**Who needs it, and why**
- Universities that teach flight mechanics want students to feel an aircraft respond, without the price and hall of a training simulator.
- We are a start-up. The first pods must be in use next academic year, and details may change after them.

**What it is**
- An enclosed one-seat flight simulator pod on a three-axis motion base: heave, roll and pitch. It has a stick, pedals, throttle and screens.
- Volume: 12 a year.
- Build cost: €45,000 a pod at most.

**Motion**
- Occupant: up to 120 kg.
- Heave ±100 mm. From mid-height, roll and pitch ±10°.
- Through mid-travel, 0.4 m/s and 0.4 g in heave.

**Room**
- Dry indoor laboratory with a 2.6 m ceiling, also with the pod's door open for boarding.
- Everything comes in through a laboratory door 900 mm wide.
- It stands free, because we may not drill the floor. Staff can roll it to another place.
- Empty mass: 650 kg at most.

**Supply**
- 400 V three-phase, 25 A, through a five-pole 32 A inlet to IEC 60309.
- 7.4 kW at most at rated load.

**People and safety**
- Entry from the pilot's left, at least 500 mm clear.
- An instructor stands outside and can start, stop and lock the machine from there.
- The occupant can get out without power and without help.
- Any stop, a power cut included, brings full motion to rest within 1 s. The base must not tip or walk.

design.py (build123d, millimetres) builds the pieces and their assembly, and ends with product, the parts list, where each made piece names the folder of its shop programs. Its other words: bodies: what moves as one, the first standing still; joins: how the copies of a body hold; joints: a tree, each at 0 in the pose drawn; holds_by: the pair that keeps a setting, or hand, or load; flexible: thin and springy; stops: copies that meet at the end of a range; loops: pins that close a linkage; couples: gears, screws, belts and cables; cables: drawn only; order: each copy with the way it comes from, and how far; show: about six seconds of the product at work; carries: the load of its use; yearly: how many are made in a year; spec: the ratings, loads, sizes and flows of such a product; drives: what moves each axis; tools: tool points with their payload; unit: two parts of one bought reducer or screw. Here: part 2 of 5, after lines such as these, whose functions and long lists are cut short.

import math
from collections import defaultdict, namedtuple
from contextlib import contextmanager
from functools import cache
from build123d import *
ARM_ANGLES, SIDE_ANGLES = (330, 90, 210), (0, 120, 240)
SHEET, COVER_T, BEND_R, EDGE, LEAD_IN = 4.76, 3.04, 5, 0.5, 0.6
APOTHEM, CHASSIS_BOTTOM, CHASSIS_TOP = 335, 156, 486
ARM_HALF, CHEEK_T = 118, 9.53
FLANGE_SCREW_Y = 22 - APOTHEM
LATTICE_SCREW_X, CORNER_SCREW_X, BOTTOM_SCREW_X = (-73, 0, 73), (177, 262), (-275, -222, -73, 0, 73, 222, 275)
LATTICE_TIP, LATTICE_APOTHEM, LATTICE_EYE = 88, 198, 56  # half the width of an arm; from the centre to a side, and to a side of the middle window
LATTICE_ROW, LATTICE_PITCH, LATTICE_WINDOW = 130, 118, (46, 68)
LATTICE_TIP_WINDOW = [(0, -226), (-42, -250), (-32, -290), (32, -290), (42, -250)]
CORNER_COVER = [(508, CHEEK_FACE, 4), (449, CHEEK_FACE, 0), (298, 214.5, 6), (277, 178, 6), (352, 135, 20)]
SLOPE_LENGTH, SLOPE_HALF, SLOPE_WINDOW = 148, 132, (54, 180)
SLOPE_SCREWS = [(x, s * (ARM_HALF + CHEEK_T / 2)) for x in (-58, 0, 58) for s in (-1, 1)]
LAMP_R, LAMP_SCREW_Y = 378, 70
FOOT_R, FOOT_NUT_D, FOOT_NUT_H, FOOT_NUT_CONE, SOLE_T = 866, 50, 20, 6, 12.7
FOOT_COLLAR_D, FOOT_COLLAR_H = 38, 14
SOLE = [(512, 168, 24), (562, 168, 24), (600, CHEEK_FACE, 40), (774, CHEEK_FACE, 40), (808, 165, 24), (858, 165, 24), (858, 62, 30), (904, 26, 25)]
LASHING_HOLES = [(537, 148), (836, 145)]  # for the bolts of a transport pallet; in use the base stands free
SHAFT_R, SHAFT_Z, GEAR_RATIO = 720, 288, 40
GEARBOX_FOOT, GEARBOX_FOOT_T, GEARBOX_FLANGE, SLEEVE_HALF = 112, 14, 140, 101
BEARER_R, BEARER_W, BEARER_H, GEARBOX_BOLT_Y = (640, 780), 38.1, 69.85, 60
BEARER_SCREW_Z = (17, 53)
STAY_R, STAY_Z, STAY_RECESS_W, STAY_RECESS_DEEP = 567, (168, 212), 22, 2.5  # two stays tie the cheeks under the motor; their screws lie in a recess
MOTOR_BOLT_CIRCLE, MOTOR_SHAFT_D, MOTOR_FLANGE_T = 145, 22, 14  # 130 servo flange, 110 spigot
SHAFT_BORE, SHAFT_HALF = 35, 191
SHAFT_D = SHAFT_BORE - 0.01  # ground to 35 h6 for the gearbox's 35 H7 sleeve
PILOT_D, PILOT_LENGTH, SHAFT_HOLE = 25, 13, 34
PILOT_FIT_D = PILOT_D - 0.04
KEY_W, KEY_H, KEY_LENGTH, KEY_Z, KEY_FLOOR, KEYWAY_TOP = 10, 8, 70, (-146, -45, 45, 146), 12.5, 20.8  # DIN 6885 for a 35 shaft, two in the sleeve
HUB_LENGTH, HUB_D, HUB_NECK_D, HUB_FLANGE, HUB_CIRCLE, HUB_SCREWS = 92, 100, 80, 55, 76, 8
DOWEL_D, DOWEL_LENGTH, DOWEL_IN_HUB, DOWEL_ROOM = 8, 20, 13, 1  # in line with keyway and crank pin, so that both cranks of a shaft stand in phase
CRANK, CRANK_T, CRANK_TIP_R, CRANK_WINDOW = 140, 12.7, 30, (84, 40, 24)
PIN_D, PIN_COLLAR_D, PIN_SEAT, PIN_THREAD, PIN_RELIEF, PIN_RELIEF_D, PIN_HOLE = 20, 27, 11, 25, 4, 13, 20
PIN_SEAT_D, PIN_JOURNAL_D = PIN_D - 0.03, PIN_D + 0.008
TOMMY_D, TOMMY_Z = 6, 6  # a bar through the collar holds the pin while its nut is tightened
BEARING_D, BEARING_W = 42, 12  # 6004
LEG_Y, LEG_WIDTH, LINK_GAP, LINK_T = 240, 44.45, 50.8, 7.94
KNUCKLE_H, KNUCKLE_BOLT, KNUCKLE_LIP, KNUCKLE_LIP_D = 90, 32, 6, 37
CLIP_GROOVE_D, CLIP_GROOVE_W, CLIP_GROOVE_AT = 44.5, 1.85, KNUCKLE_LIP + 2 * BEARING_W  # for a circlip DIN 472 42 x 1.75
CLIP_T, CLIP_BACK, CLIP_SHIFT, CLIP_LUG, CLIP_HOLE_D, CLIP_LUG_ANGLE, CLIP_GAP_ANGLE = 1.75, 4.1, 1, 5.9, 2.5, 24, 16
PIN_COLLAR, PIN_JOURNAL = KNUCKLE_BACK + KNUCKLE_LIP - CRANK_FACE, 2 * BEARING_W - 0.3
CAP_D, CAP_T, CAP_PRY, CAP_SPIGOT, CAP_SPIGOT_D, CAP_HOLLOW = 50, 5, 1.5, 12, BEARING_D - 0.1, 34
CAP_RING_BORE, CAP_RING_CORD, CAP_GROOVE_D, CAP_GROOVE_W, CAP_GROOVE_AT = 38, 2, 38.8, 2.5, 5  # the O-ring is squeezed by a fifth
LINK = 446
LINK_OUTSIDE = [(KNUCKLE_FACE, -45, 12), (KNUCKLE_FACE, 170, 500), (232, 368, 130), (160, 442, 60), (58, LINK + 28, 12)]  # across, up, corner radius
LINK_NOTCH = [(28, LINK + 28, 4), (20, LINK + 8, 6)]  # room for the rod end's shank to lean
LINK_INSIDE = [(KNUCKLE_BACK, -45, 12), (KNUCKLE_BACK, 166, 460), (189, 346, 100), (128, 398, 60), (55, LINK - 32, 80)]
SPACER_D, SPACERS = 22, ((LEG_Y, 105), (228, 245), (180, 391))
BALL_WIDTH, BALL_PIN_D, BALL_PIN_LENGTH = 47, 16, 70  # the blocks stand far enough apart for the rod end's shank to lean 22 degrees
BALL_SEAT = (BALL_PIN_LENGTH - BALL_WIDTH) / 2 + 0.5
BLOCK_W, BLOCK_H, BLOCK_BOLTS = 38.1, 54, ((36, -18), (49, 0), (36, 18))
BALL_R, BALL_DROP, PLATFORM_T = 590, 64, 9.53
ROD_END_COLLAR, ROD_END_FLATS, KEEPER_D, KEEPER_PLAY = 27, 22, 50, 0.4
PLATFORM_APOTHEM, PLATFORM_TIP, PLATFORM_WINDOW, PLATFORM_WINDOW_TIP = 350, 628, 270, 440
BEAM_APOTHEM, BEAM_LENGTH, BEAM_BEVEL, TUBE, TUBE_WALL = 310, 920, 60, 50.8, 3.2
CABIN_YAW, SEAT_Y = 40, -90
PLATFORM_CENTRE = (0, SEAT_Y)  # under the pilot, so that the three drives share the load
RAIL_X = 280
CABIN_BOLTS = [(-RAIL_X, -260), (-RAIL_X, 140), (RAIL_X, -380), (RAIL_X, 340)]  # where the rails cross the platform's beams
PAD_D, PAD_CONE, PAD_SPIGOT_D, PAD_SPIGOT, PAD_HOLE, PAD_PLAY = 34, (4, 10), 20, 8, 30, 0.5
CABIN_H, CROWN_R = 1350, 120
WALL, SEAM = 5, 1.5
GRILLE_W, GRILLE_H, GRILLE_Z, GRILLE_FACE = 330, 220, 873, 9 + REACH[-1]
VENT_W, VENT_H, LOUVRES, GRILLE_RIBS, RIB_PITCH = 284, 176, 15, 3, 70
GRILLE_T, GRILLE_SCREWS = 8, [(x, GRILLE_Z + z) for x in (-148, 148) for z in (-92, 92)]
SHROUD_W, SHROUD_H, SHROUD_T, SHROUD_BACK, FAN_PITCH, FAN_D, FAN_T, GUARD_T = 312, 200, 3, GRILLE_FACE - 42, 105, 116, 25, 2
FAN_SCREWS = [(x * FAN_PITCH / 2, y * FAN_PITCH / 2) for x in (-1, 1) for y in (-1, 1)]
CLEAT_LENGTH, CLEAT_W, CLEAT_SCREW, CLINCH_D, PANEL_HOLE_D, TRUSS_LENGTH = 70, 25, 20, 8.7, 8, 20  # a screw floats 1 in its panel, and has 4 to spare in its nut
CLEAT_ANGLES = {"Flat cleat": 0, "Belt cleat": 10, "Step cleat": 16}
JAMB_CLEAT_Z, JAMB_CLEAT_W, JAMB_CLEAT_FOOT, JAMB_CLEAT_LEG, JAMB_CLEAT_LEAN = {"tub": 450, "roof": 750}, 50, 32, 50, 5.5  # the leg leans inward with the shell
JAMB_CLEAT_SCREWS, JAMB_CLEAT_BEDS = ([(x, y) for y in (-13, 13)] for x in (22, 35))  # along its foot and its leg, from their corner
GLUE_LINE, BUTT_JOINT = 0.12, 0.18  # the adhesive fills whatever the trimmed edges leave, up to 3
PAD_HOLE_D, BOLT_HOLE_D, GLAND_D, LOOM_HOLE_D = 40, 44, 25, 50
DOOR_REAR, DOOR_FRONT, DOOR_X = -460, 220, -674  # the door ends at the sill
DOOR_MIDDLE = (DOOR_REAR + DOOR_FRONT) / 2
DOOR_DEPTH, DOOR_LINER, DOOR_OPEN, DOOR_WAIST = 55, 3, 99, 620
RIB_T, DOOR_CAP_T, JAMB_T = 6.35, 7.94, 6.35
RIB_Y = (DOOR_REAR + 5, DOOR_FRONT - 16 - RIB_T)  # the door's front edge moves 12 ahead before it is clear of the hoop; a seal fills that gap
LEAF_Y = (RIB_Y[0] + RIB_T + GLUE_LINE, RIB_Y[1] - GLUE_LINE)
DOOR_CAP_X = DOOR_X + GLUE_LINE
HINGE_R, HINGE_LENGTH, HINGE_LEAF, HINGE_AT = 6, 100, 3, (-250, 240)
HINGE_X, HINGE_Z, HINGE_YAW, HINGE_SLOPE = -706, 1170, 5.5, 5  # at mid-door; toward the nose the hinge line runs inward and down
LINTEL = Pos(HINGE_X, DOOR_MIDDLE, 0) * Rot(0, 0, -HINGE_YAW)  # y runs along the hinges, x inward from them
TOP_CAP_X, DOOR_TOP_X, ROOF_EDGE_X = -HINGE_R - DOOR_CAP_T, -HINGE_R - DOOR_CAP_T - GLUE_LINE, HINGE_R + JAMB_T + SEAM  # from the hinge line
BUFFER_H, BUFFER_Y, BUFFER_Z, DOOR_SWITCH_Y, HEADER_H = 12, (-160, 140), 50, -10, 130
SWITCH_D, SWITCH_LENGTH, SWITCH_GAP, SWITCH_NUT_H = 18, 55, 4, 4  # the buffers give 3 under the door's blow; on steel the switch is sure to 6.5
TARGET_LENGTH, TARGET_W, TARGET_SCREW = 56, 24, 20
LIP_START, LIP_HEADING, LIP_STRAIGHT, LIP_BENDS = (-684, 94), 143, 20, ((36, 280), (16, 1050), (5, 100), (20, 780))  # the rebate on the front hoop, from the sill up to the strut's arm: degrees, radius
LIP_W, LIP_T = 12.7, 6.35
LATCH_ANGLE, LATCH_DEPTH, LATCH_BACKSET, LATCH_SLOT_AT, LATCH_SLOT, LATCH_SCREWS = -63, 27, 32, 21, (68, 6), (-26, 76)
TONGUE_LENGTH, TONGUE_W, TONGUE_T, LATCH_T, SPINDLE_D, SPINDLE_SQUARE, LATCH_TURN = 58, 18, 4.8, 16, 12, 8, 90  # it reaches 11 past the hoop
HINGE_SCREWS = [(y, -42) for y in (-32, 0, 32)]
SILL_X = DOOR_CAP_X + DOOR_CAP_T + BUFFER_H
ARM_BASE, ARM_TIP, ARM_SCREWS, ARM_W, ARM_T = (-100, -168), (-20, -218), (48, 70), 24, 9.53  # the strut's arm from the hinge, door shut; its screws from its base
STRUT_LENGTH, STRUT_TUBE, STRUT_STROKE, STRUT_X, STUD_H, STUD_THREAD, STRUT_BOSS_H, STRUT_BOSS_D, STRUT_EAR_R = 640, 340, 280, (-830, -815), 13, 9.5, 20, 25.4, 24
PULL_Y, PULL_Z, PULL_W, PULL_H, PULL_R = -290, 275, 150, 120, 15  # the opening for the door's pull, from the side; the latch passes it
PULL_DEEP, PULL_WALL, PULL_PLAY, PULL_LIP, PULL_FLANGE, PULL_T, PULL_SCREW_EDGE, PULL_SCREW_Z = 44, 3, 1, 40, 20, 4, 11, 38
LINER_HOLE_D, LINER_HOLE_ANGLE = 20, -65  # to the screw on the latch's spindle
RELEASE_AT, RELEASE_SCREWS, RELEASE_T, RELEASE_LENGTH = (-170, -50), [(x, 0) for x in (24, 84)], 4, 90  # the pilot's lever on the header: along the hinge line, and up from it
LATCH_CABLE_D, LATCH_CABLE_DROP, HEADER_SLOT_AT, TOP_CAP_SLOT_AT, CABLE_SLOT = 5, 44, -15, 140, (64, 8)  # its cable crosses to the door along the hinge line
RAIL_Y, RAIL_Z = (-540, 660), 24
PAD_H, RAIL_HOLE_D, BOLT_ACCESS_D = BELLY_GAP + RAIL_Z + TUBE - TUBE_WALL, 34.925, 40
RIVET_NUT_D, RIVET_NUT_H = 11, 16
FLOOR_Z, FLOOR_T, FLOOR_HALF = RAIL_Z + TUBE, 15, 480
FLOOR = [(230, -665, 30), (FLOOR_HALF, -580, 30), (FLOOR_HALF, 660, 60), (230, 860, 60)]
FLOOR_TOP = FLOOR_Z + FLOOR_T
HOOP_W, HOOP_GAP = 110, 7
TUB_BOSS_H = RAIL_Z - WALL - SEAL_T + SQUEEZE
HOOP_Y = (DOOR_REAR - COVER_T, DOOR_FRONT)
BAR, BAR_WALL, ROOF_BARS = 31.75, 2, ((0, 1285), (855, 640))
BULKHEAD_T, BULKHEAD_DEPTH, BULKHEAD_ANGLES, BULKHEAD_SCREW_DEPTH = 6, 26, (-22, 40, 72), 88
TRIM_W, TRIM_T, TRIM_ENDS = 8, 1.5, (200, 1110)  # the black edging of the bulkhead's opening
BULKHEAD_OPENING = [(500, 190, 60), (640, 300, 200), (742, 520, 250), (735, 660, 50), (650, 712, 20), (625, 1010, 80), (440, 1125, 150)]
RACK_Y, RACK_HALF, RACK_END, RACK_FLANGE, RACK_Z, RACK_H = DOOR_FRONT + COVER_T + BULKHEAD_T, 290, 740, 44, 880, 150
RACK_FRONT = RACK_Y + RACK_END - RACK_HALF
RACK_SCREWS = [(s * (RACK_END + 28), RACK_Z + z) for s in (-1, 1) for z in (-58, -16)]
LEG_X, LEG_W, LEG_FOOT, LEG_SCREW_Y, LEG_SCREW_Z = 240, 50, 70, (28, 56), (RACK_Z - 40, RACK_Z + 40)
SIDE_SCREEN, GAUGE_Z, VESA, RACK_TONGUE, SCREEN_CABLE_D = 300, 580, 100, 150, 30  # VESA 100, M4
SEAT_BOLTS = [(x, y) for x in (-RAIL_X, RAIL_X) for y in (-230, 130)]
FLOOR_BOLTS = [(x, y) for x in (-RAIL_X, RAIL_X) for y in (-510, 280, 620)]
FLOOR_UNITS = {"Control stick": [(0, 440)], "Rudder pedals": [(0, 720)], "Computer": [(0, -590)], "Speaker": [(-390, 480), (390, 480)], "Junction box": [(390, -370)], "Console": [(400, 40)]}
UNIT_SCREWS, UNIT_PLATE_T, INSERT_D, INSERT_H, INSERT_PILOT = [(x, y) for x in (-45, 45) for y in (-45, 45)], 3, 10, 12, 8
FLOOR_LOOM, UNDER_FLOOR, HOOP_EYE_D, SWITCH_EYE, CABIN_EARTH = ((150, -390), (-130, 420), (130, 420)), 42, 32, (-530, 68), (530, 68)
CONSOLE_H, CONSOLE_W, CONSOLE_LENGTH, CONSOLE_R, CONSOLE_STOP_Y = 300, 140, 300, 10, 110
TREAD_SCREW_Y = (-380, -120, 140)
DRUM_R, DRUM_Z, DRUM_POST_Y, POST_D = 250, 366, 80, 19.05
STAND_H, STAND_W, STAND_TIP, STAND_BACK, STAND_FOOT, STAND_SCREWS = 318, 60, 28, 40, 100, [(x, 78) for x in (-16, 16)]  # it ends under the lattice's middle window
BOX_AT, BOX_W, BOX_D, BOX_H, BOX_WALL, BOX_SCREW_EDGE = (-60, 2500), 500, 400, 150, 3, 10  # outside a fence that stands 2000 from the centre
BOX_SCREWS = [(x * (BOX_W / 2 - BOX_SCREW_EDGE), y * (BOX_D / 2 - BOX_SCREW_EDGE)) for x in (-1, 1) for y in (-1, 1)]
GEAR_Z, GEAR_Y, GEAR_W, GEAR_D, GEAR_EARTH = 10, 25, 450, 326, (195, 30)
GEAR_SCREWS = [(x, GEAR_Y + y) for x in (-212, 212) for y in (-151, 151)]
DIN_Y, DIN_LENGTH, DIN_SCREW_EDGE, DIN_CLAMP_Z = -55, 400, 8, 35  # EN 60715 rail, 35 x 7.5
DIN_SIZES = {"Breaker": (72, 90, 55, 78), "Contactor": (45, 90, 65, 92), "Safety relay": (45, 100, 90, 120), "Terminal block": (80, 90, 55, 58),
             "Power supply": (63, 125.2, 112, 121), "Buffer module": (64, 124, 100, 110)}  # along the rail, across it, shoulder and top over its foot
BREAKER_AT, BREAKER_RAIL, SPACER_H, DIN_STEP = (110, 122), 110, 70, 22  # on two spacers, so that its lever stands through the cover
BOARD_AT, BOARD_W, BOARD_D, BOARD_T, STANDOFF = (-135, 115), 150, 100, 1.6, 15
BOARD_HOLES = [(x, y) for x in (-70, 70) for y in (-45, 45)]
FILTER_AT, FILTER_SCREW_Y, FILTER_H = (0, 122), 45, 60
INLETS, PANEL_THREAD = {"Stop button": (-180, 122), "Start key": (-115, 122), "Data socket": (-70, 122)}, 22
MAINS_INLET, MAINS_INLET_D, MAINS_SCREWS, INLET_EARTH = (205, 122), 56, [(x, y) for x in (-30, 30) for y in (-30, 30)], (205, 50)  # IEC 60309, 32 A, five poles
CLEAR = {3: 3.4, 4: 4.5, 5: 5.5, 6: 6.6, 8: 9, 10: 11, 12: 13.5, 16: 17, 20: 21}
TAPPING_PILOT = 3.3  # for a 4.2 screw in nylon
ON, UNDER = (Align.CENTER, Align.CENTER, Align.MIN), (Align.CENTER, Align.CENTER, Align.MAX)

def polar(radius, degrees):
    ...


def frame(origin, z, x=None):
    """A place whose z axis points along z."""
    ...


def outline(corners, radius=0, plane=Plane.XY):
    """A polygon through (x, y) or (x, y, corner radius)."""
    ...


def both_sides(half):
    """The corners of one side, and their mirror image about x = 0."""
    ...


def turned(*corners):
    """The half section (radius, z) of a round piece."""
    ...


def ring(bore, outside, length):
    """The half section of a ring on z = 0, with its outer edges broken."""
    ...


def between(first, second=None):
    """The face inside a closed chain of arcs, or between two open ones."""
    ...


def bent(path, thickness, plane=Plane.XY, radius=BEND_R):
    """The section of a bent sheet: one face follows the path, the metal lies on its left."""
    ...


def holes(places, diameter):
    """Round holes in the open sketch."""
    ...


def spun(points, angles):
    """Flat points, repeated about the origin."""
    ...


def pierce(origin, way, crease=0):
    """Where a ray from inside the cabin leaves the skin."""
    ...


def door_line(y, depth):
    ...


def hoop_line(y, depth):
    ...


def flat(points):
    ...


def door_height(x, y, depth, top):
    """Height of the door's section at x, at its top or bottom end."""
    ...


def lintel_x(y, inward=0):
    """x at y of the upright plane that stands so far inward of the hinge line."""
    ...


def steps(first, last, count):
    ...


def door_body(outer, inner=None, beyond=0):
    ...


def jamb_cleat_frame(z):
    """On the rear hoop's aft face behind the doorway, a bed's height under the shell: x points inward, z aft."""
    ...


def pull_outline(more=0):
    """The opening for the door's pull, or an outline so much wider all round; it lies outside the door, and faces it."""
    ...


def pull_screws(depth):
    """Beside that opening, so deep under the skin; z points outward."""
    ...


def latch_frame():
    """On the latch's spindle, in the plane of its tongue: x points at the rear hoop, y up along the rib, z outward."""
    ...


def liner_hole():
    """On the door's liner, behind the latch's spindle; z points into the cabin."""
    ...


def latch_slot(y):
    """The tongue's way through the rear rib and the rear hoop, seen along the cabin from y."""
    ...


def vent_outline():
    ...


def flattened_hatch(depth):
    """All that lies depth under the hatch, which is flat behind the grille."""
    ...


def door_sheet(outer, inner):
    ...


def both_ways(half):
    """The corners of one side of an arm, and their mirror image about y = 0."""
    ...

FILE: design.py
def make_lattice_cover():
    neck = LATTICE_TIP * math.sqrt(3) - 2 * LATTICE_APOTHEM
    with BuildPart() as cover:
        with BuildSketch():
            add(outline(spun(both_sides([(-LATTICE_TIP, neck), (-LATTICE_TIP, -APOTHEM)]), SIDE_ANGLES), 8))
            add(outline(spun([(0, -2 * LATTICE_EYE)], SIDE_ANGLES), 5), mode=Mode.SUBTRACT)
            with PolarLocations(LATTICE_ROW, len(ARM_ANGLES), ARM_ANGLES[0]), GridLocations(0, LATTICE_PITCH, 1, 3):
                RectangleRounded(*LATTICE_WINDOW, 5, mode=Mode.SUBTRACT)
            for angle in SIDE_ANGLES:
                add(outline(spun(LATTICE_TIP_WINDOW, [angle]), 5), mode=Mode.SUBTRACT)
            holes(spun([(x, FLANGE_SCREW_Y) for x in LATTICE_SCREW_X], SIDE_ANGLES), CLEAR[5])
        extrude(amount=COVER_T)
    return cover.part


def corner_screws():
    return both_ways(spun([(x, FLANGE_SCREW_Y) for x in CORNER_SCREW_X], [-ARM_ANGLES[0]]))


def make_corner_cover():
    with BuildPart() as cover:
        with BuildSketch():
            add(outline(both_ways(CORNER_COVER)))
            holes(corner_screws(), CLEAR[5])
            holes([(LAMP_R, s * LAMP_SCREW_Y) for s in (-1, 1)], CLEAR[5])
            holes([(LAMP_R, 0)], 12)
        extrude(amount=COVER_T)
    return cover.part


def make_slope_cover():
    with BuildPart() as cover:
        with BuildSketch():
            RectangleRounded(SLOPE_LENGTH, 2 * SLOPE_HALF, 6)
            holes(SLOPE_SCREWS, CLEAR[5])
            with GridLocations(SLOPE_WINDOW[0] + 14, 0, 2, 1):
                RectangleRounded(*SLOPE_WINDOW, 6, mode=Mode.SUBTRACT)
        extrude(amount=COVER_T)
    return cover.part


def make_inlet_cover():
    """The control box's front panel: four screws open it; the breaker's lever stands through it"""
    with BuildPart() as cover:
        with BuildSketch():
            RectangleRounded(BOX_W, BOX_D, 10)
            holes(BOX_SCREWS, CLEAR[5])
            holes(INLETS.values(), PANEL_THREAD + 0.5)
            holes([INLET_EARTH], CLEAR[6])
            holes([MAINS_INLET], MAINS_INLET_D + 1)
            with Locations(MAINS_INLET):
                holes(MAINS_SCREWS, 5)
            with Locations(BREAKER_AT):
                wide, across, *_ = DIN_SIZES["Breaker"]
                RectangleRounded(across - 2 * DIN_STEP + 3, wide + 3, 2, mode=Mode.SUBTRACT)
        extrude(amount=COVER_T)
    return cover.part


def rail_screws(length):
    return [(s * (length / 2 - DIN_SCREW_EDGE), 0) for s in (-1, 1)]


def filter_screws():
    return [(FILTER_AT[0], FILTER_AT[1] + s * FILTER_SCREW_Y) for s in (-1, 1)]


def make_gear_plate():
    """In the control box: switchgear, supply and controller are wired on it at the bench"""
    with BuildPart() as plate:
        with BuildSketch():
            with Locations((0, GEAR_Y)):
                RectangleRounded(GEAR_W, GEAR_D, 8)
            holes(GEAR_SCREWS, CLEAR[5])
            holes(filter_screws(), 5)
            with Locations((0, DIN_Y)):
                holes(rail_screws(DIN_LENGTH), 5)
            with Locations(BREAKER_AT):
                holes(spun(rail_screws(BREAKER_RAIL), [90]), 5)
            with Locations(BOARD_AT):
                holes(BOARD_HOLES, 4.2)
            holes([GEAR_EARTH], CLEAR[6])
        extrude(amount=-COVER_T)
    return plate.part


def make_socket_stand():
    """Holds the spiral cable's lower socket in the lattice's middle window, so that all of the coil lies above the lattice"""
    path = [(-STAND_TIP, STAND_H - SHEET), (STAND_BACK, STAND_H - SHEET), (STAND_BACK, 0), (STAND_FOOT, 0)]
    with BuildPart() as stand:
        extrude(bent(path, SHEET, Plane.YZ), amount=STAND_W / 2, both=True)
        with Locations((0, 0, STAND_H)):
            Hole((GLAND_D + 0.5) / 2, SHEET)
        with Locations(*STAND_SCREWS):
            Hole(CLEAR[6] / 2, SHEET)
    return stand.part


def gearbox_bolts():
    return [(r, s * GEARBOX_BOLT_Y) for r in BEARER_R for s in (-1, 1)]


def make_sole():
    with BuildPart() as sole:
        with BuildSketch():
            add(outline(both_ways(SOLE)))
            with Locations((sum(BEARER_R) / 2, 0)):
                RectangleRounded(80, 170, 15, mode=Mode.SUBTRACT)
            with Locations((568, 0)):
                RectangleRounded(60, 170, 15, mode=Mode.SUBTRACT)
            holes(gearbox_bolts(), CLEAR[10])
            holes([(FOOT_R, 0)], CLEAR[20])
            holes(both_ways(LASHING_HOLES), CLEAR[12])
        extrude(amount=-SOLE_T)
    return sole.part


def make_bearer():
    """Between the cheeks, under the gearbox"""
    with BuildPart() as bearer:
        Box(BEARER_W, 2 * ARM_HALF, BEARER_H, align=ON)
        with Locations(*[(0, s * GEARBOX_BOLT_Y, BEARER_H) for s in (-1, 1)]):
            Hole(CLEAR[10] / 2)
        with Locations(*[frame((0, s * ARM_HALF, z), (0, s, 0)) for s in (-1, 1) for z in BEARER_SCREW_Z]):
            Hole(8 / 2, 25)
    return bearer.part


def make_foot_nut():
    """Carries the corner on the foot's stem; it is turned with a pin spanner."""
    with BuildPart() as nut:
        revolve(turned((10, 0), (FOOT_NUT_D / 2 - FOOT_NUT_CONE, 0), (FOOT_NUT_D / 2, FOOT_NUT_CONE), (FOOT_NUT_D / 2, FOOT_NUT_H - 1), (FOOT_NUT_D / 2 - 1, FOOT_NUT_H), (10, FOOT_NUT_H)))
        with Locations(*[frame((s * FOOT_NUT_D / 2, 0, (FOOT_NUT_H + FOOT_NUT_CONE) / 2), (s, 0, 0)) for s in (-1, 1)]):
            Hole(7 / 2, 8)
    return nut.part


def make_foot_collar():
    """On the sole, under the foot's lock nut."""
    with BuildPart() as collar:
        revolve(ring(CLEAR[20], FOOT_COLLAR_D, FOOT_COLLAR_H))
    return collar.part


def tapped_post(length):
    with BuildPart() as post:
        Cylinder(POST_D / 2, length, align=ON)
        with Locations((0, 0, 0), (0, 0, length)):
            Hole(8 / 2, 24)
    return post.part


def make_drum_post():
    """Tapped M8 at both ends"""
    return tapped_post(DRUM_Z - CHASSIS_BOTTOM)


def make_cheek_stay():
    """From the floor of one cheek's recess to the other's"""
    return tapped_post(2 * (ARM_HALF + STAY_RECESS_DEEP))


# ================================================================ Cranks, links and platform
def keyed_bore(length):
    with BuildPart() as bore:
        Cylinder(SHAFT_BORE / 2, length, align=ON)
        Box(KEYWAY_TOP, KEY_W, length, align=(Align.MIN, Align.CENTER, Align.MIN))
    return bore.part


def make_crank_shaft():
    end, r, pilot = SHAFT_HALF + PILOT_LENGTH, SHAFT_D / 2, PILOT_FIT_D / 2
    half = [(0, end), (pilot - LEAD_IN, end), (pilot, end - LEAD_IN), (pilot, SHAFT_HALF), (r - 1, SHAFT_HALF), (r, SHAFT_HALF - 1)]
    with BuildPart() as shaft:
        revolve(turned(*both_ways(half)))
        with Locations((0, 0, end), (0, 0, -end)):
            Hole(10 / 2, SHAFT_HOLE)
        with BuildSketch(Plane.YZ.offset(KEY_FLOOR)), Locations(*[(0, z) for z in KEY_Z]):
            SlotOverall(KEY_LENGTH, KEY_W, rotation=90)
        extrude(amount=KEY_H, mode=Mode.SUBTRACT)
    return shaft.part


def hub_screws():
    return [polar(HUB_CIRCLE / 2, 360 * (k + 0.5) / HUB_SCREWS) for k in range(HUB_SCREWS)]


def make_hub():
    bore, neck, rim, step = SHAFT_BORE / 2, HUB_NECK_D / 2, HUB_D / 2, HUB_LENGTH - HUB_FLANGE
    with BuildPart() as hub:
        revolve(turned((bore + 1, 0), (neck - 1, 0), (neck, 1), (neck, step), (rim - 1, step), (rim, step + 1), (rim, HUB_LENGTH - 1), (rim - 1, HUB_LENGTH),
                       (bore + 1, HUB_LENGTH), (bore, HUB_LENGTH - 1), (bore, 1)))
        add(keyed_bore(HUB_LENGTH), mode=Mode.SUBTRACT)
        with Locations(*[(x, y, HUB_LENGTH) for x, y in hub_screws()]):
            Hole(10 / 2, 24)
        with Locations((HUB_CIRCLE / 2, 0, HUB_LENGTH)):
            CounterSinkHole(DOWEL_D / 2, DOWEL_D / 2 + EDGE, DOWEL_IN_HUB, 90)
    return hub.part


def make_crank():
    """The pin stands at +x, in line with the shaft's keys."""
    lean = math.degrees(math.acos((HUB_D / 2 - CRANK_TIP_R) / CRANK))
    (x0, y0), (x1, y1) = polar(HUB_D / 2, lean), polar(CRANK_TIP_R, lean)
    with BuildPart() as crank:
        with BuildSketch():
            with BuildLine():
                head = ThreePointArc((x0, y0), (-HUB_D / 2, 0), (x0, -y0))
                tip = ThreePointArc((CRANK + x1, y1), (CRANK + CRANK_TIP_R, 0), (CRANK + x1, -y1))
                Line(head @ 0, tip @ 0)
                Line(head @ 1, tip @ 1)
            make_face()
            with Locations((CRANK_WINDOW[0], 0)):
                RectangleRounded(*CRANK_WINDOW[1:], 6.5, mode=Mode.SUBTRACT)
            holes([(0, 0)], PILOT_D)
            holes([(CRANK, 0)], PIN_D)
            holes(hub_screws(), CLEAR[10])
        extrude(amount=CRANK_T, dir=(0, 0, 1))
        with Locations(frame((HUB_CIRCLE / 2, 0, 0), (0, 0, -1))):
            CounterSinkHole(DOWEL_D / 2, DOWEL_D / 2 + EDGE, DOWEL_LENGTH - DOWEL_IN_HUB + DOWEL_ROOM, 90)
    return crank.part


def make_crank_pin():
    """z = 0 on the crank's face: an M16 stud behind it, the bearings' journal in front."""
    seat, journal, collar, tail, top = PIN_SEAT_D / 2, PIN_JOURNAL_D / 2, PIN_COLLAR_D / 2, -CRANK_T - PIN_THREAD, PIN_COLLAR + PIN_JOURNAL
    root, relief = PIN_RELIEF_D / 2, -PIN_SEAT - PIN_RELIEF
    with BuildPart() as pin:
        revolve(turned((0, tail), (root, tail), (16 / 2, tail + 1.5), (16 / 2, relief), (root, relief), (root, -PIN_SEAT), (seat - LEAD_IN, -PIN_SEAT), (seat, LEAD_IN - PIN_SEAT), (seat, 0),
                       (collar, 0), (collar, PIN_COLLAR), (journal, PIN_COLLAR), (journal, top - LEAD_IN), (journal - LEAD_IN, top), (0, top)))
        with Locations((0, 0, top)):
            Hole(8 / 2, PIN_HOLE)
        with Locations(frame((0, 0, TOMMY_Z), (1, 0, 0))):
            Hole(TOMMY_D / 2)
    return pin.part


def make_knuckle():
    """The foot of one leg: two bearings between a lip and a circlip."""
    lip, seat = KNUCKLE_LIP_D / 2, BEARING_D / 2
    with BuildPart() as knuckle:
        Box(KNUCKLE_H, LINK_GAP, LEG_WIDTH, align=ON)
        revolve(turned((0, 0), (lip, 0), (lip, KNUCKLE_LIP), (seat, KNUCKLE_LIP), (seat, LEG_WIDTH - LEAD_IN), (seat + LEAD_IN, LEG_WIDTH), (0, LEG_WIDTH)), mode=Mode.SUBTRACT)
        with Locations((0, 0, CLIP_GROOVE_AT)):
            Cylinder(CLIP_GROOVE_D / 2, CLIP_GROOVE_W, align=ON, mode=Mode.SUBTRACT)
        with Locations(Plane.XZ), Locations(*[(s * KNUCKLE_BOLT, LEG_WIDTH / 2) for s in (-1, 1)]):
            Hole(CLEAR[8] / 2, LINK_GAP)
    return knuckle.part


def make_knuckle_cap():
    """A slip fit in the knuckle, clear of the circlip. Its O-ring holds it: a thumb puts it in, and a blade under its rim lifts it out."""
    spigot, hollow, mouth = CAP_SPIGOT_D / 2, CAP_HOLLOW / 2, KNUCKLE_LIP_D / 2
    with BuildPart() as cap:
        revolve(turned((0, 0), (hollow, 0), (hollow, mouth - hollow - CAP_SPIGOT), (mouth, -CAP_SPIGOT), (spigot - LEAD_IN, -CAP_SPIGOT), (spigot, LEAD_IN - CAP_SPIGOT), (spigot, 0),
                       (CAP_D / 2 - CAP_PRY, 0), (CAP_D / 2, CAP_PRY), (CAP_D / 2, CAP_T - 1), (CAP_D / 2 - 1, CAP_T), (0, CAP_T)))
        with BuildSketch(Plane.XZ), Locations((CAP_GROOVE_D / 2, -CAP_GROOVE_AT)):
            Rectangle(CAP_RING_CORD, CAP_GROOVE_W, align=(Align.MIN, Align.CENTER))
        revolve(mode=Mode.SUBTRACT)
    return cap.part


def link_bolts():
    """Across and up from the crank pins, on one side: spacers, ball block, knuckle."""
    return [*SPACERS, *[(y, LINK + z) for y, z in BLOCK_BOLTS], *[(LEG_Y, s * KNUCKLE_BOLT) for s in (-1, 1)]]


def make_link_plate():
    with BuildPart() as plate:
        with BuildSketch():
            add(outline([*both_sides(LINK_OUTSIDE + LINK_NOTCH), *both_sides(LINK_INSIDE)[::-1]]))
            holes(both_sides(link_bolts()), CLEAR[8])
        extrude(amount=LINK_T / 2, both=True)
    return plate.part


def make_link_spacer():
    with BuildPart() as spacer:
        revolve(ring(CLEAR[8], SPACER_D, LINK_GAP))
    return spacer.part


def make_ball_block():
    """Holds one end of the rod end's pin in the crown of the arch; z runs along the pin."""
    with BuildPart() as block:
        Box(BLOCK_H, LINK_GAP, BLOCK_W, align=UNDER)
        CounterSinkHole(BALL_PIN_D / 2, BALL_PIN_D / 2 + EDGE, BALL_SEAT, 90)
        with Locations(Plane.XZ), Locations(*[(z, BALL_WIDTH / 2 - y) for y, z in BLOCK_BOLTS]):
            Hole(CLEAR[8] / 2, LINK_GAP)
    return block.part


def on_platform(points):
    """Points of the cabin's floor plan, on the platform."""
    return spun([(x - PLATFORM_CENTRE[0], y - PLATFORM_CENTRE[1]) for x, y in points], [CABIN_YAW])


def clipped_triangle(apothem, tip, radius):
    half = (2 * apothem - tip) * math.tan(math.radians(30))
    return outline(spun([(tip, -half), (tip, half)], ARM_ANGLES), radius)


def make_platform_plate():
    with BuildPart() as plate:
        with BuildSketch():
            add(clipped_triangle(PLATFORM_APOTHEM, PLATFORM_TIP, 25))
            add(clipped_triangle(PLATFORM_WINDOW, PLATFORM_WINDOW_TIP, 25), mode=Mode.SUBTRACT)
            holes([polar(BALL_R, a) for a in ARM_ANGLES], CLEAR[16])
            holes(on_platform(CABIN_BOLTS), PAD_SPIGOT_D + PAD_PLAY)
        extrude(amount=PLATFORM_T)
    return plate.part


def flatted(diameter, across):
    with BuildSketch() as section:
        Circle(diameter / 2)
        Rectangle(diameter + 1, across, mode=Mode.INTERSECT)
    return section.sketch


def make_rod_end_keeper():
    """Under a corner of the platform: it takes the rod end's flats, so that the eye stays square to its pin."""
    with BuildPart() as keeper:
        with BuildSketch():
            Circle(KEEPER_D / 2)
            add(flatted(ROD_END_COLLAR + KEEPER_PLAY, ROD_END_FLATS + KEEPER_PLAY), mode=Mode.SUBTRACT)
        extrude(amount=-SHEET)
    return keeper.part


def square_tube(side, wall):
    with BuildSketch() as section:
        RectangleRounded(side, side, 1.5 * wall)
        RectangleRounded(side - 2 * wall, side - 2 * wall, 0.5 * wall, mode=Mode.SUBTRACT)
    return section.sketch


def make_platform_beam():
    """Runs from rod end to rod end under the plate. Its bevelled ends hand the load over gradually, and pass above the links."""
    top, bottom = BEAM_LENGTH / 2, BEAM_LENGTH / 2 - TUBE * math.tan(math.radians(BEAM_BEVEL))
    with BuildPart() as beam:
        extrude(Plane.YZ * square_tube(TUBE, TUBE_WALL), amount=top, both=True)
        with BuildSketch(Plane.XZ):
            add(outline([(-top, TUBE / 2), (-bottom, -TUBE / 2), (bottom, -TUBE / 2), (top, TUBE / 2)]))
        extrude(amount=TUBE, both=True, mode=Mode.INTERSECT)
    return beam.part


def make_pad():
    """Stands on the platform. Its cone finds the hole in a rail as the cabin is lowered; the rail's upper wall is bolted to its top."""
    r, spigot, (narrower, lower) = PAD_D / 2, PAD_SPIGOT_D / 2, PAD_CONE
    with BuildPart() as pad:
        revolve(turned((0, -PAD_SPIGOT), (spigot - LEAD_IN, -PAD_SPIGOT), (spigot, LEAD_IN - PAD_SPIGOT), (spigot, 0), (r, 0), (r, PAD_H - lower), (r - narrower, PAD_H), (0, PAD_H)))
        with Locations((0, 0, PAD_H)):
            Hole(12 / 2, PAD_HOLE)
    return pad.part


def make_controller_board():
    with BuildPart() as board:
        with BuildSketch():
            Rectangle(BOARD_W, BOARD_D)
            holes(BOARD_HOLES, 3.2)
        extrude(amount=BOARD_T)
    return board.part


# ================================================================ Door and cabin frame
def hinge_height(from_middle):
    return HINGE_Z - from_middle * math.tan(math.radians(HINGE_SLOPE))


def under_hinge(points):
    """Points (along the hinge line, up from it) from the side: (y from mid-door, z)."""
    return [(y, HINGE_Z + z) for y, z in spun(points, [-HINGE_SLOPE])]


def hinge_screws():
    return under_hinge([(at + y, z) for at in HINGE_AT for y, z in HINGE_SCREWS])


def cable_slot(along):
    """For the latch's cable, which runs through at a flat angle; in the open sketch."""
    with Locations(*under_hinge([(along, -LATCH_CABLE_DROP)])):
        SlotOverall(*CABLE_SLOT, rotation=-HINGE_SLOPE, mode=Mode.SUBTRACT)


def make_door_skin():
    with BuildPart() as drilled:
        add(door_sheet(0, WALL))
        with Locations(latch_frame()):
            Cylinder(SPINDLE_D / 2 + 1, 2 * DOOR_DEPTH, mode=Mode.SUBTRACT)
        extrude(pull_outline(), amount=300, mode=Mode.SUBTRACT)
        with Locations(*pull_screws(0)):
            Cylinder(TAPPING_PILOT / 2, 30, mode=Mode.SUBTRACT)
    return drilled.part


def make_door_liner():
    with BuildPart() as drilled:
        add(door_sheet(DOOR_DEPTH - DOOR_LINER, DOOR_DEPTH))
        with Locations(liner_hole()):
            Cylinder(LINER_HOLE_D / 2, 30, mode=Mode.SUBTRACT)
    return drilled.part


def door_slab(face, outer, inner):
    """What lies behind a face, between two depths under the door's skin."""
    with BuildPart() as slab:
        extrude(face, amount=300)
        add(door_body(outer, inner), mode=Mode.INTERSECT)
    return slab.part

def make_door_pull():
    """A sunken grip for four fingers, which hook up behind its lip. It is also the lid of the way in to the latch"""
    with BuildSketch(Plane.YZ.offset(-1000)) as mouth, Locations((PULL_Y, PULL_Z - PULL_LIP / 2)):
        RectangleRounded(PULL_W - 4 * PULL_WALL, PULL_H - PULL_LIP - 4 * PULL_WALL, PULL_R)
    with BuildPart() as pull:
        add(door_slab(pull_outline(PULL_FLANGE), -PULL_T, -GLUE_LINE))
        add(door_slab(pull_outline(-PULL_PLAY), -PULL_T / 2, PULL_DEEP))
        add(door_slab(pull_outline(-PULL_PLAY - PULL_WALL), WALL, PULL_DEEP - PULL_WALL), mode=Mode.SUBTRACT)
        add(door_slab(mouth.sketch, -2 * PULL_T, 2 * WALL), mode=Mode.SUBTRACT)
        with Locations(*pull_screws(1 - PULL_T)):
            Cylinder(CLEAR[4] / 2, 3 * PULL_T, mode=Mode.SUBTRACT)
            Cylinder(5, PULL_T, align=ON, mode=Mode.SUBTRACT)
    return pull.part


ARM_LENGTH, ARM_ANGLE = math.dist(ARM_BASE, ARM_TIP), math.degrees(math.atan2(ARM_TIP[1] - ARM_BASE[1], ARM_TIP[0] - ARM_BASE[0]))


def arm_base(rib):
    """Where a strut's arm starts on a rib, seen along the cabin."""
    return Pos(lintel_x(RIB_Y[rib]) + ARM_BASE[0], hinge_height(RIB_Y[rib] - DOOR_MIDDLE) + ARM_BASE[1]) * Rot(0, 0, ARM_ANGLE)


def outward_of(foot, head):
    """Seen along the cabin: all that lies outward of one x at the door's foot, and of another at its head."""
    return outline([(-1200, -10), (foot, -10), (foot, DOOR_WAIST), (head, DOOR_WAIST), (head, CABIN_H), (-1200, CABIN_H)])


LATCH_FLANGE_T, SUNK_HEAD_D = 10, 11.2


def latch_screws():
    """On the door's rear edge, where a key reaches them."""
    return [latch_frame() * frame((LATCH_BACKSET + RIB_T, y, 0), (1, 0, 0)) for y in LATCH_SCREWS]


def door_rib(rib):
    """An edge of the door, with an ear for the strut's arm."""
    y = LEAF_Y[rib]
    with BuildPart() as plate:
        with BuildSketch(Plane.XZ.offset(-RIB_Y[rib])):
            add(between(flat(door_line(y, 0)), flat(door_line(y, DOOR_DEPTH))))
            add(outward_of(DOOR_CAP_X, lintel_x(RIB_Y[rib], TOP_CAP_X)), mode=Mode.INTERSECT)
            with Locations(arm_base(rib)):
                SlotCenterPoint((ARM_SCREWS[1] / 2, 0), (ARM_SCREWS[1], 0), ARM_W)
                holes([(x, 0) for x in ARM_SCREWS], 6)
        extrude(amount=-RIB_T)
        if rib == 0:
            extrude(latch_slot(RIB_Y[0]), amount=-RIB_T, mode=Mode.SUBTRACT)
            with Locations(*latch_screws()):
                CounterSinkHole(CLEAR[5] / 2, SUNK_HEAD_D / 2, RIB_T, 90)
    return plate.part


def make_rear_rib():
    return door_rib(0)


def make_front_rib():
    return door_rib(1)


def lower_edge(x, first, last, depth):
    """The foot of the door's section along the cabin, at x."""
    return [(y, door_height(x, y, depth, False)) for y in steps(first, last, 5)]


def upper_edge(inward, thickness, first, last, depth):
    """The head of the door's section, for a plate along the hinges that ends within two stations of the cabin."""
    cos, sin = polar(1, HINGE_YAW)
    along = steps((first - DOOR_MIDDLE + (inward + thickness) * sin) / cos, (last - DOOR_MIDDLE + inward * sin) / cos, 5)
    return [(y, door_height(*tuple((LINTEL * Pos(inward, y, 0)).position)[:2], depth, True)) for y in along]


def make_top_cap():
    with BuildPart() as cap:
        with BuildSketch(Plane.YZ.offset(TOP_CAP_X)):
            add(between(*[upper_edge(TOP_CAP_X, DOOR_CAP_T, RIB_Y[0], RIB_Y[1] + RIB_T, depth) for depth in (0, DOOR_DEPTH)]))
            holes(hinge_screws(), 5)
            cable_slot(TOP_CAP_SLOT_AT)
        extrude(amount=DOOR_CAP_T)
    return cap.part


def target_screws():
    return [(s * TARGET_SCREW, 0) for s in (-1, 1)]


def make_bottom_cap():
    with BuildPart() as cap:
        with BuildSketch(Plane.YZ.offset(DOOR_CAP_X)):
            add(between(*[lower_edge(DOOR_X, RIB_Y[0], RIB_Y[1] + RIB_T, depth) for depth in (0, DOOR_DEPTH)]))
            with Locations((DOOR_SWITCH_Y, BUFFER_Z)):
                holes(target_screws(), 4)
        extrude(amount=DOOR_CAP_T)
    return cap.part


def make_switch_target():
    """Steel on the aluminium cap, for the door switch to sense"""
    with BuildPart() as target:
        with BuildSketch():
            RectangleRounded(TARGET_LENGTH, TARGET_W, 3)
            holes(target_screws(), CLEAR[4])
        extrude(amount=COVER_T)
    return target.part


def make_strut_arm():
    with BuildPart() as arm:
        with BuildSketch():
            SlotCenterPoint(((ARM_SCREWS[0] + ARM_LENGTH) / 2, 0), (ARM_LENGTH, 0), ARM_W)
            holes([(x, 0) for x in ARM_SCREWS], CLEAR[6])
            holes([(ARM_LENGTH, 0)], 8)
        extrude(amount=ARM_T / 2, both=True)
    return arm.part


def make_header():
    edge = upper_edge(HINGE_R, JAMB_T, DOOR_REAR, DOOR_FRONT, 0)
    with BuildPart() as header:
        with BuildSketch(Plane.YZ.offset(HINGE_R)):
            add(between(edge, [(y, hinge_height(y) - HEADER_H) for y, _ in edge]))
            holes(hinge_screws(), 5)
            holes(under_hinge([(RELEASE_AT[0] + along, RELEASE_AT[1] + up) for along, up in RELEASE_SCREWS]), 5)
            cable_slot(HEADER_SLOT_AT)
        extrude(amount=JAMB_T)
    return header.part


def make_sill():
    edge = lower_edge(SILL_X, DOOR_REAR, DOOR_FRONT, 0)
    with BuildPart() as sill:
        with BuildSketch(Plane.YZ.offset(SILL_X)):
            add(between(edge, [(y, FLOOR_TOP) for y, _ in edge]))
            holes([(y, BUFFER_Z) for y in BUFFER_Y], 6)
            holes([(DOOR_SWITCH_Y, BUFFER_Z)], SWITCH_D)
        extrude(amount=JAMB_T)
    return sill.part


def tread_screws():
    return [(25 - FLOOR_HALF, y) for y in TREAD_SCREW_Y]


def make_tread():
    """Bridges from the sill to the floor."""
    with BuildPart() as tread:
        with BuildSketch(Plane.XY.offset(FLOOR_TOP)):
            add(outline([(SILL_X, DOOR_REAR + 2), (50 - FLOOR_HALF, DOOR_REAR + 2), (50 - FLOOR_HALF, DOOR_FRONT - 2), (SILL_X, DOOR_FRONT - 2)], 5))
            holes(tread_screws(), CLEAR[4])
        extrude(amount=COVER_T)
    return tread.part


def bulkhead_screws():
    """On the front hoop's right half."""
    points = [pierce((0, DOOR_FRONT, 660), (polar(1, a)[0], 0, polar(1, a)[1])) - Vector(polar(1, a)[0], 0, polar(1, a)[1]) * BULKHEAD_SCREW_DEPTH for a in BULKHEAD_ANGLES]
    return [(round(p.X), round(p.Z)) for p in points]


def hoop(k):
    """A ring of sheet round the cabin: its rim lies in the channels under the shell, and comes flush with the skin to edge the doorway."""
    y, foot = HOOP_Y[k] + COVER_T / 2, FLOOR_HALF + 5
    with BuildSketch() as doorway:
        add(between(hoop_line(y, 0)))
        add(outward_of(SILL_X, lintel_x(y, HINGE_R)), mode=Mode.INTERSECT)
    with BuildPart() as plate:
        with BuildSketch(Plane.XZ.offset(-HOOP_Y[k])):
            add(between(hoop_line(y, WALL + HOOP_GAP)))
            add(doorway.sketch)
            add(between(hoop_line(y, HOOP_W)), mode=Mode.SUBTRACT)
            with Locations(*flat([(CABIN.inverse() * strut_studs(k)[0]).position])):
                Circle(STRUT_EAR_R)
            add(outline(both_sides([(foot, FLOOR_Z), (foot, 400)])), mode=Mode.SUBTRACT)
            with Locations(*[(s * RAIL_X, FLOOR_Z) for s in (-1, 1)]):
                Rectangle(TUBE + 0.4, 2 * TUBE, mode=Mode.SUBTRACT)
            if k:
                holes([(x, UNDER_FLOOR) for x, _ in FLOOR_LOOM[1:]], HOOP_EYE_D)
                holes([*both_sides(bulkhead_screws()), *RACK_SCREWS], CLEAR[6])
            else:
                holes([SWITCH_EYE], HOOP_EYE_D)
                holes([CABIN_EARTH], CLEAR[6])
                holes(flat([(jamb_cleat_frame(z) * Pos(x, y)).position for z in JAMB_CLEAT_Z.values() for x, y in JAMB_CLEAT_SCREWS]), 5)
        extrude(amount=-COVER_T)
        if k == 0:
            extrude(latch_slot(HOOP_Y[0]), amount=-COVER_T, mode=Mode.SUBTRACT)
    return plate.part


def make_rear_hoop():
    return hoop(0)


def make_front_hoop():
    return hoop(1)


def make_jamb_lip():
    """Flat bar, rolled to lie just inside the shut door; seen along the cabin."""
    with BuildPart() as lip:
        with BuildLine() as path:
            last = PolarLine(LIP_START, LIP_STRAIGHT, LIP_HEADING)
            for angle, radius in LIP_BENDS:
                arc = JernArc(last @ 1, last % 1, radius, -angle)
                last = PolarLine(arc @ 1, LIP_STRAIGHT, direction=arc % 1)
        with BuildSketch(Plane(LIP_START, (0, 0, 1), polar(1, LIP_HEADING))):
            Rectangle(LIP_W, LIP_T)
        sweep(path=path.line)
    return lip.part


def rail_nuts():
    """Where floor and seat are screwed to a rail, on its upper face."""
    return [(0, y) for y in sorted({y for _, y in FLOOR_BOLTS} | {SEAT_Y + y for _, y in SEAT_BOLTS})]


def rail(side):
    """The left (-1) or right (1) rail; two pads come up through its lower wall."""
    with BuildPart() as tube:
        extrude(Plane.XZ.offset(-RAIL_Y[1]) * square_tube(TUBE, TUBE_WALL), amount=RAIL_Y[1] - RAIL_Y[0])
        pads = [(0, y) for x, y in CABIN_BOLTS if x * side > 0]
        with Locations((0, 0, TUBE / 2)):
            with Locations(*rail_nuts()):
                Hole(RIVET_NUT_D / 2, TUBE_WALL)
            with Locations(*pads):
                Hole(CLEAR[12] / 2, TUBE_WALL)
        with Locations((0, 0, -TUBE / 2)), Locations(*pads):
            Hole(RAIL_HOLE_D / 2, TUBE_WALL)
    return tube.part


def make_rail():
    return rail(1)


def make_door_rail():
    return rail(-1)


def make_roof_bar():
    with BuildPart() as bar:
        extrude(Plane.XZ * square_tube(BAR, BAR_WALL), amount=(DOOR_FRONT - DOOR_REAR) / 2, both=True)
    return bar.part


def make_strut_boss():
    with BuildPart() as boss:
        Cylinder(STRUT_BOSS_D / 2, STRUT_BOSS_H, align=ON)
        Hole(8 / 2)
    return boss.part


def make_tub_boss():
    """Under a rail; the tub is screwed up against it."""
    with BuildPart() as boss:
        Cylinder(STRUT_BOSS_D / 2, TUB_BOSS_H, align=ON)
        Hole(6 / 2)
    return boss.part


def cleat(angle):
    """Bonded under one side of a seam, with a clinch nut for the other; bent to suit the crease between them."""
    half = CLEAT_LENGTH / 2
    with BuildPart() as strap:
        extrude(bent([(half, 0), *[(0, 0)] * (angle > 0), polar(-half, angle)], COVER_T, Plane.XZ), amount=CLEAT_W / 2, both=True)
        with Locations((CLEAT_SCREW, 0, 0)):
            Hole(CLINCH_D / 2)
    return strap.part


def make_flat_cleat():
    return cleat(CLEAT_ANGLES["Flat cleat"])


def make_belt_cleat():
    return cleat(CLEAT_ANGLES["Belt cleat"])


def make_step_cleat():
    return cleat(CLEAT_ANGLES["Step cleat"])


def make_jamb_cleat():
    """Ties the rear jamb, which a hand pulls on when climbing in, to tub or roof: its foot is screwed to the hoop, its leg bedded on the shell"""
    with BuildPart() as angle:
        extrude(bent([polar(JAMB_CLEAT_LEG, 90 - JAMB_CLEAT_LEAN), (0, 0), (JAMB_CLEAT_FOOT, 0)], COVER_T, Plane.XZ), amount=JAMB_CLEAT_W / 2, both=True)
        with Locations(*JAMB_CLEAT_SCREWS):
            Hole(CLEAR[5] / 2, COVER_T)
    return angle.part


def floor_screws():
    return [(x + dx, y + dy) for spots in FLOOR_UNITS.values() for x, y in spots for dx, dy in UNIT_SCREWS]


def leg_screws():
    return [(s * LEG_X, RACK_FRONT + COVER_T + y) for s in (-1, 1) for y in LEG_SCREW_Y]


def make_floor():
    with BuildPart() as floor:
        with BuildSketch():
            add(outline(both_sides(FLOOR)))
            holes([*FLOOR_BOLTS, *[(x, SEAT_Y + y) for x, y in SEAT_BOLTS]], CLEAR[8])
            holes(FLOOR_LOOM, LOOM_HOLE_D)
            holes(CABIN_BOLTS, BOLT_ACCESS_D)
            holes(floor_screws(), INSERT_PILOT)
            holes([*tread_screws(), *leg_screws()], 3)
        extrude(amount=FLOOR_T)
    return floor.part


def bulkhead_opening():
    return outline(both_sides([(FLOOR_HALF + 8, -10), *BULKHEAD_OPENING]))


def make_bulkhead():
    """One half of the panel that frames the screens; the other is the same, turned over."""
    with BuildPart() as panel:
        with BuildSketch(Plane.XZ):
            add(between(hoop_line(RACK_Y, BULKHEAD_DEPTH)))
            add(bulkhead_opening(), mode=Mode.SUBTRACT)
            split(bisect_by=Plane.YZ.offset(SEAM / 2))
            holes([*bulkhead_screws(), *RACK_SCREWS], CLEAR[6])
        extrude(amount=BULKHEAD_T / 2, both=True)
    return panel.part


def make_bulkhead_trim():
    """A rubber edging for one half's opening."""
    with BuildPart() as trim:
        with BuildSketch(Plane.XZ):
            offset(bulkhead_opening(), TRIM_W)
            offset(bulkhead_opening(), -TRIM_T, mode=Mode.SUBTRACT)
            with Locations((0, TRIM_ENDS[0])):
                Rectangle(1000, TRIM_ENDS[1] - TRIM_ENDS[0], align=Align.MIN, mode=Mode.INTERSECT)
        extrude(amount=BULKHEAD_T / 2 + TRIM_T, both=True)
        add(make_bulkhead(), mode=Mode.SUBTRACT)
    return trim.part


def screen_frames():
    """The backs of the left, middle and right screens and of the gauge screen: z toward the pilot, y up."""
    run = SIDE_SCREEN / math.sqrt(2)
    sides = [frame((s * (RACK_HALF + run), RACK_FRONT - run, RACK_Z), (-s, -1, 0), (1, -s, 0)) for s in (-1, 1)]
    return [sides[0], frame((0, RACK_FRONT, RACK_Z), (0, -1, 0), (1, 0, 0)), sides[1], frame((0, RACK_FRONT, GAUGE_Z), (0, -1, 0), (1, 0, 0))]


def rack_tongue():
    return both_sides([(RACK_TONGUE / 2, GAUGE_Z - RACK_TONGUE / 2, 10), (RACK_TONGUE / 2, RACK_Z)])


def leg_bolts():
    return [(s * LEG_X, z) for s in (-1, 1) for z in LEG_SCREW_Z]


def make_screen_rack():
    path = both_sides([(-RACK_END - RACK_FLANGE, RACK_Y), (-RACK_END, RACK_Y), (-RACK_HALF, RACK_FRONT)])
    with BuildPart() as rack:
        extrude(bent(path, COVER_T, Plane.XY.offset(RACK_Z)), amount=RACK_H / 2, both=True)
        extrude(outline(rack_tongue(), plane=Plane.XZ.offset(-RACK_FRONT)), amount=-COVER_T)
        with Locations(*screen_frames()):
            Hole(SCREEN_CABLE_D / 2, COVER_T)
            with GridLocations(VESA, VESA, 2, 2):
                Hole(CLEAR[4] / 2, COVER_T)
        with Locations(Plane.XZ.offset(-RACK_Y)), Locations(*RACK_SCREWS):
            Hole(CLEAR[6] / 2, COVER_T)
        with Locations(Plane.XZ.offset(-RACK_FRONT)), Locations(*leg_bolts()):
            Hole(CLEAR[6] / 2, COVER_T)
    return rack.part


def make_rack_leg():
    """Carries the screens' weight to the floor; its foot points ahead."""
    with BuildPart() as leg:
        extrude(bent([(0, RACK_Z + RACK_H / 2), (0, FLOOR_TOP), (LEG_FOOT, FLOOR_TOP)], COVER_T, Plane.YZ), amount=LEG_W / 2, both=True)
        with Locations(Plane.XZ), Locations(*[(0, z) for z in LEG_SCREW_Z]):
            Hole(CLEAR[6] / 2, COVER_T)
        with Locations(*[(0, y, FLOOR_TOP) for y in LEG_SCREW_Y]):
            Hole(CLEAR[4] / 2, COVER_T)
    return leg.part


def make_console():
    """A channel on its side, open toward the pilot; the throttle and the stop button stand on it."""
    half = CONSOLE_W / 2
    with BuildPart() as console:
        extrude(bent([(-half, 0), (half, 0), (half, CONSOLE_H), (-half, CONSOLE_H)], SHEET, Plane.XZ), amount=CONSOLE_LENGTH / 2, both=True)
        fillet(console.edges().filter_by(Axis.Z).group_by(Axis.X)[0], CONSOLE_R)
        with Locations(*[(x, y, 0) for x, y in UNIT_SCREWS]):
            Hole(CLEAR[5] / 2, SHEET)
        with Locations((0, 0, CONSOLE_H)):
            with Locations(*UNIT_SCREWS):
                Hole(5 / 2, SHEET)
            with Locations((0, CONSOLE_STOP_Y)):
                Hole((PANEL_THREAD + 0.5) / 2, SHEET)
    return console.part


def make_grille():
    """Louvres in a frame whose back follows the hatch."""
    face, pitch = Plane.XZ.offset(GRILLE_FACE), VENT_H / LOUVRES
    with BuildPart() as grille:
        with BuildSketch(face), Locations((0, GRILLE_Z)):
            RectangleRounded(GRILLE_W, GRILLE_H, 6)
        extrude(amount=-40)
        chamfer(grille.faces().sort_by(Axis.Y)[0].edges(), 3)
        add(flattened_hatch(-GLUE_LINE), mode=Mode.SUBTRACT)
        with BuildSketch(face), Locations((0, GRILLE_Z)):
            Rectangle(VENT_W - 4, VENT_H - 4)
        extrude(amount=-40, mode=Mode.SUBTRACT)
        with BuildSketch(Plane.YZ), Locations((GRILLE_T / 2 - GRILLE_FACE, GRILLE_Z)), GridLocations(0, pitch, 1, LOUVRES - 1):
            Polygon((-3.5, -5), (3.5, 2), (3.5, 5), (-3.5, -2), align=None)
        extrude(amount=VENT_W / 2, both=True)
        with BuildSketch(face.offset(-2)), Locations((0, GRILLE_Z)), GridLocations(RIB_PITCH, 0, GRILLE_RIBS, 1):
            Rectangle(3, VENT_H)
        extrude(amount=2 - GRILLE_T)
        with Locations(face), Locations(*GRILLE_SCREWS):
            Hole(CLEAR[4] / 2, 40)
    return grille.part


def make_fan_shroud():
    """Inside the hatch: it takes the grille's screws, carries the fan, and shuts the airway round it"""
    back = Plane.XZ.offset(SHROUD_BACK)
    with BuildPart() as shroud:
        with BuildSketch(back), Locations((0, GRILLE_Z)):
            RectangleRounded(SHROUD_W, SHROUD_H, 8)
            Circle(FAN_D / 2, mode=Mode.SUBTRACT)
        extrude(amount=40)
        add(flattened_hatch(WALL + GLUE_LINE), mode=Mode.INTERSECT)
        extrude(back.offset(SHROUD_T) * vent_outline(), amount=40, mode=Mode.SUBTRACT)
        with BuildSketch(back), Locations((0, GRILLE_Z)), Locations(*FAN_SCREWS):
            Circle(5.5)
        extrude(amount=16)
        with Locations(back), Locations((0, GRILLE_Z)), Locations(*FAN_SCREWS):
            Hole(TAPPING_PILOT / 2, 14)
        with BuildSketch(back.offset(2)), Locations(*GRILLE_SCREWS):
            Circle(TAPPING_PILOT / 2)
        extrude(amount=40, mode=Mode.SUBTRACT)
    return shroud.part


# ================================================================ Standard parts
BUTTON_HEAD = {3: (5.7, 1.65, 2), 4: (7.6, 2.2, 2.5), 5: (9.5, 2.75, 3), 6: (10.5, 3.3, 4), 8: (14, 4.4, 5), 10: (17.5, 5.5, 6)}  # across, high, key
HEXAGON = {6: (10, 4, 5.2, 7), 8: (13, 5.3, 6.8, 9.2), 10: (16, 6.4, 8.4, 11.4), 12: (18, 7.5, 10.8, 14.4), 16: (24, 10, 14.8, 19.6), 20: (30, 12.5, 18, 24)}  # across flats, head, nut, lock nut
WASHER_T, SMALL_WASHER_T, SHAFT_WASHER_T, PIN_WASHER_T, PAD_WASHER_T = 3, 1.6, 3, 2, 5


def hexagon(across, z=0):
    with BuildSketch(Plane.XY.offset(z)) as sketch:
        RegularPolygon(across / 2, 6, major_radius=False)
    return sketch.sketch


def shank(d, length):
    return turned((0, 0), (d / 2, 0), (d / 2, 0.6 - length), (d / 2 - 0.6, -length), (0, -length))


def make_button_screw(d, length, head=None):
    across, high, key = head or BUTTON_HEAD[d]
    with BuildPart() as screw:
        with BuildSketch(Plane.XZ):
            with BuildLine():
                Polyline((0.2 * across, high), (0, high), (0, 0), (across / 2, 0), (across / 2, 0.15 * high))
                ThreePointArc((across / 2, 0.15 * high), (0.37 * across, 0.68 * high), (0.2 * across, high))
            make_face()
        revolve(axis=Axis.Z)
        revolve(shank(d, length))
        extrude(hexagon(key, high), amount=-0.6 * high, mode=Mode.SUBTRACT)
    return screw.part


def make_cap_screw(d, length):
    across = {5: 8.5, 8: 13}[d]
    with BuildPart() as screw:
        revolve(turned((0, 0), (across / 2, 0), (across / 2, 0.9 * d), (across / 2 - 0.1 * d, d), (0, d)))
        revolve(shank(d, length))
        extrude(hexagon({5: 4, 8: 6}[d], d), amount=-0.55 * d, mode=Mode.SUBTRACT)
    return screw.part


def make_sunk_screw(length):
    """M5; z = 0 on top of its head."""
    with BuildPart() as screw:
        revolve(turned((0, 0), (SUNK_HEAD_D / 2, 0), (0, -SUNK_HEAD_D / 2)))
        revolve(shank(5, length))
        extrude(hexagon(3), amount=-2.2, mode=Mode.SUBTRACT)
    return screw.part


def make_hexagon_bolt(d, length):
    with BuildPart() as bolt:
        extrude(hexagon(HEXAGON[d][0]), amount=HEXAGON[d][1])
        revolve(shank(d, length))
    return bolt.part


def make_tapping_screw(length):
    with BuildPart() as screw:
        revolve(turned((0, 3.5), (2.6, 3.5), (4, 2), (4, 0), (2.1, 0), (2.1, 3.4 - length), (0.4, -length), (0, -length)))
    return screw.part


def make_nut(d, high, across=None):
    with BuildPart() as nut:
        extrude(hexagon(across or HEXAGON[d][0]), amount=high)
        Hole(d / 2)
    return nut.part


def make_lock_nut(d):
    across, _, high, overall = HEXAGON[d]
    with BuildPart() as nut:
        extrude(hexagon(across), amount=high)
        revolve(turned((0, high), (0.47 * across, high), (0.4 * across, overall), (0, overall)))
        Hole(d / 2)
    return nut.part


def make_ring(bore, outside, length):
    """A washer, a seal or a bearing's ring."""
    with BuildPart() as part:
        Cylinder(outside / 2, length, align=ON)
        Hole(bore / 2)
    return part.part


def make_o_ring(bore, cord):
    with BuildPart() as seal:
        Torus((bore + cord) / 2, cord / 2)
    return seal.part


def make_circlip():
    """As it sits in its groove: it narrows toward two lugs, which have holes for the pliers."""
    r = CLIP_GROOVE_D / 2
    lugs = [polar(r - CLIP_LUG + CLIP_HOLE_D, s * CLIP_LUG_ANGLE) for s in (-1, 1)]
    with BuildPart() as clip:
        with BuildSketch():
            Circle(r)
            holes([(CLIP_SHIFT, 0)], 2 * (r - CLIP_BACK + CLIP_SHIFT))
            add(outline([(0, 0), *[polar(2 * r, s * CLIP_GAP_ANGLE) for s in (-1, 1)]]), mode=Mode.SUBTRACT)
            with Locations(*lugs):
                Circle(CLIP_HOLE_D)
            holes(lugs, CLIP_HOLE_D)
        extrude(amount=CLIP_T)
    return clip.part


def make_hexagon_spacer():
    with BuildPart() as spacer:
        extrude(hexagon(8), amount=SPACER_H)
        revolve(shank(5, 8))
        with Locations((0, 0, SPACER_H)):
            Hole(5 / 2, 10)
    return spacer.part


def make_clinch_nut():
    with BuildPart() as nut:
        revolve(turned((3, -0.9), (CLINCH_D / 2, -0.9), (CLINCH_D / 2, 0), (5.5, 0), (5.5, 4), (3, 4)))
    return nut.part


def make_dowel(d, length):
    r, end = d / 2, d / 10
    with BuildPart() as pin:
        revolve(turned((0, 0), (r - end, 0), (r, end), (r, length - end), (r - end, length), (0, length)))
    return pin.part


def make_key():
    with BuildPart() as key:
        with BuildSketch(Plane.YZ):
            SlotOverall(KEY_LENGTH, KEY_W, rotation=90)
        extrude(amount=KEY_H)
    return key.part


# ================================================================ Bought units of the base
def gearbox_bolt_places():
    return [(r - SHAFT_R, y) for r, y in gearbox_bolts()]


def motor_bolts():
    return [polar(MOTOR_BOLT_CIRCLE / 2, 45 + 90 * k) for k in range(4)]


GEARBOX_INPUT = frame((-GEARBOX_FLANGE, 0, 0), (1, 0, 0), (0, 1, 0))
ALONG_SHAFT = frame((0, 0, 0), (0, 1, 0), (-1, 0, 0))
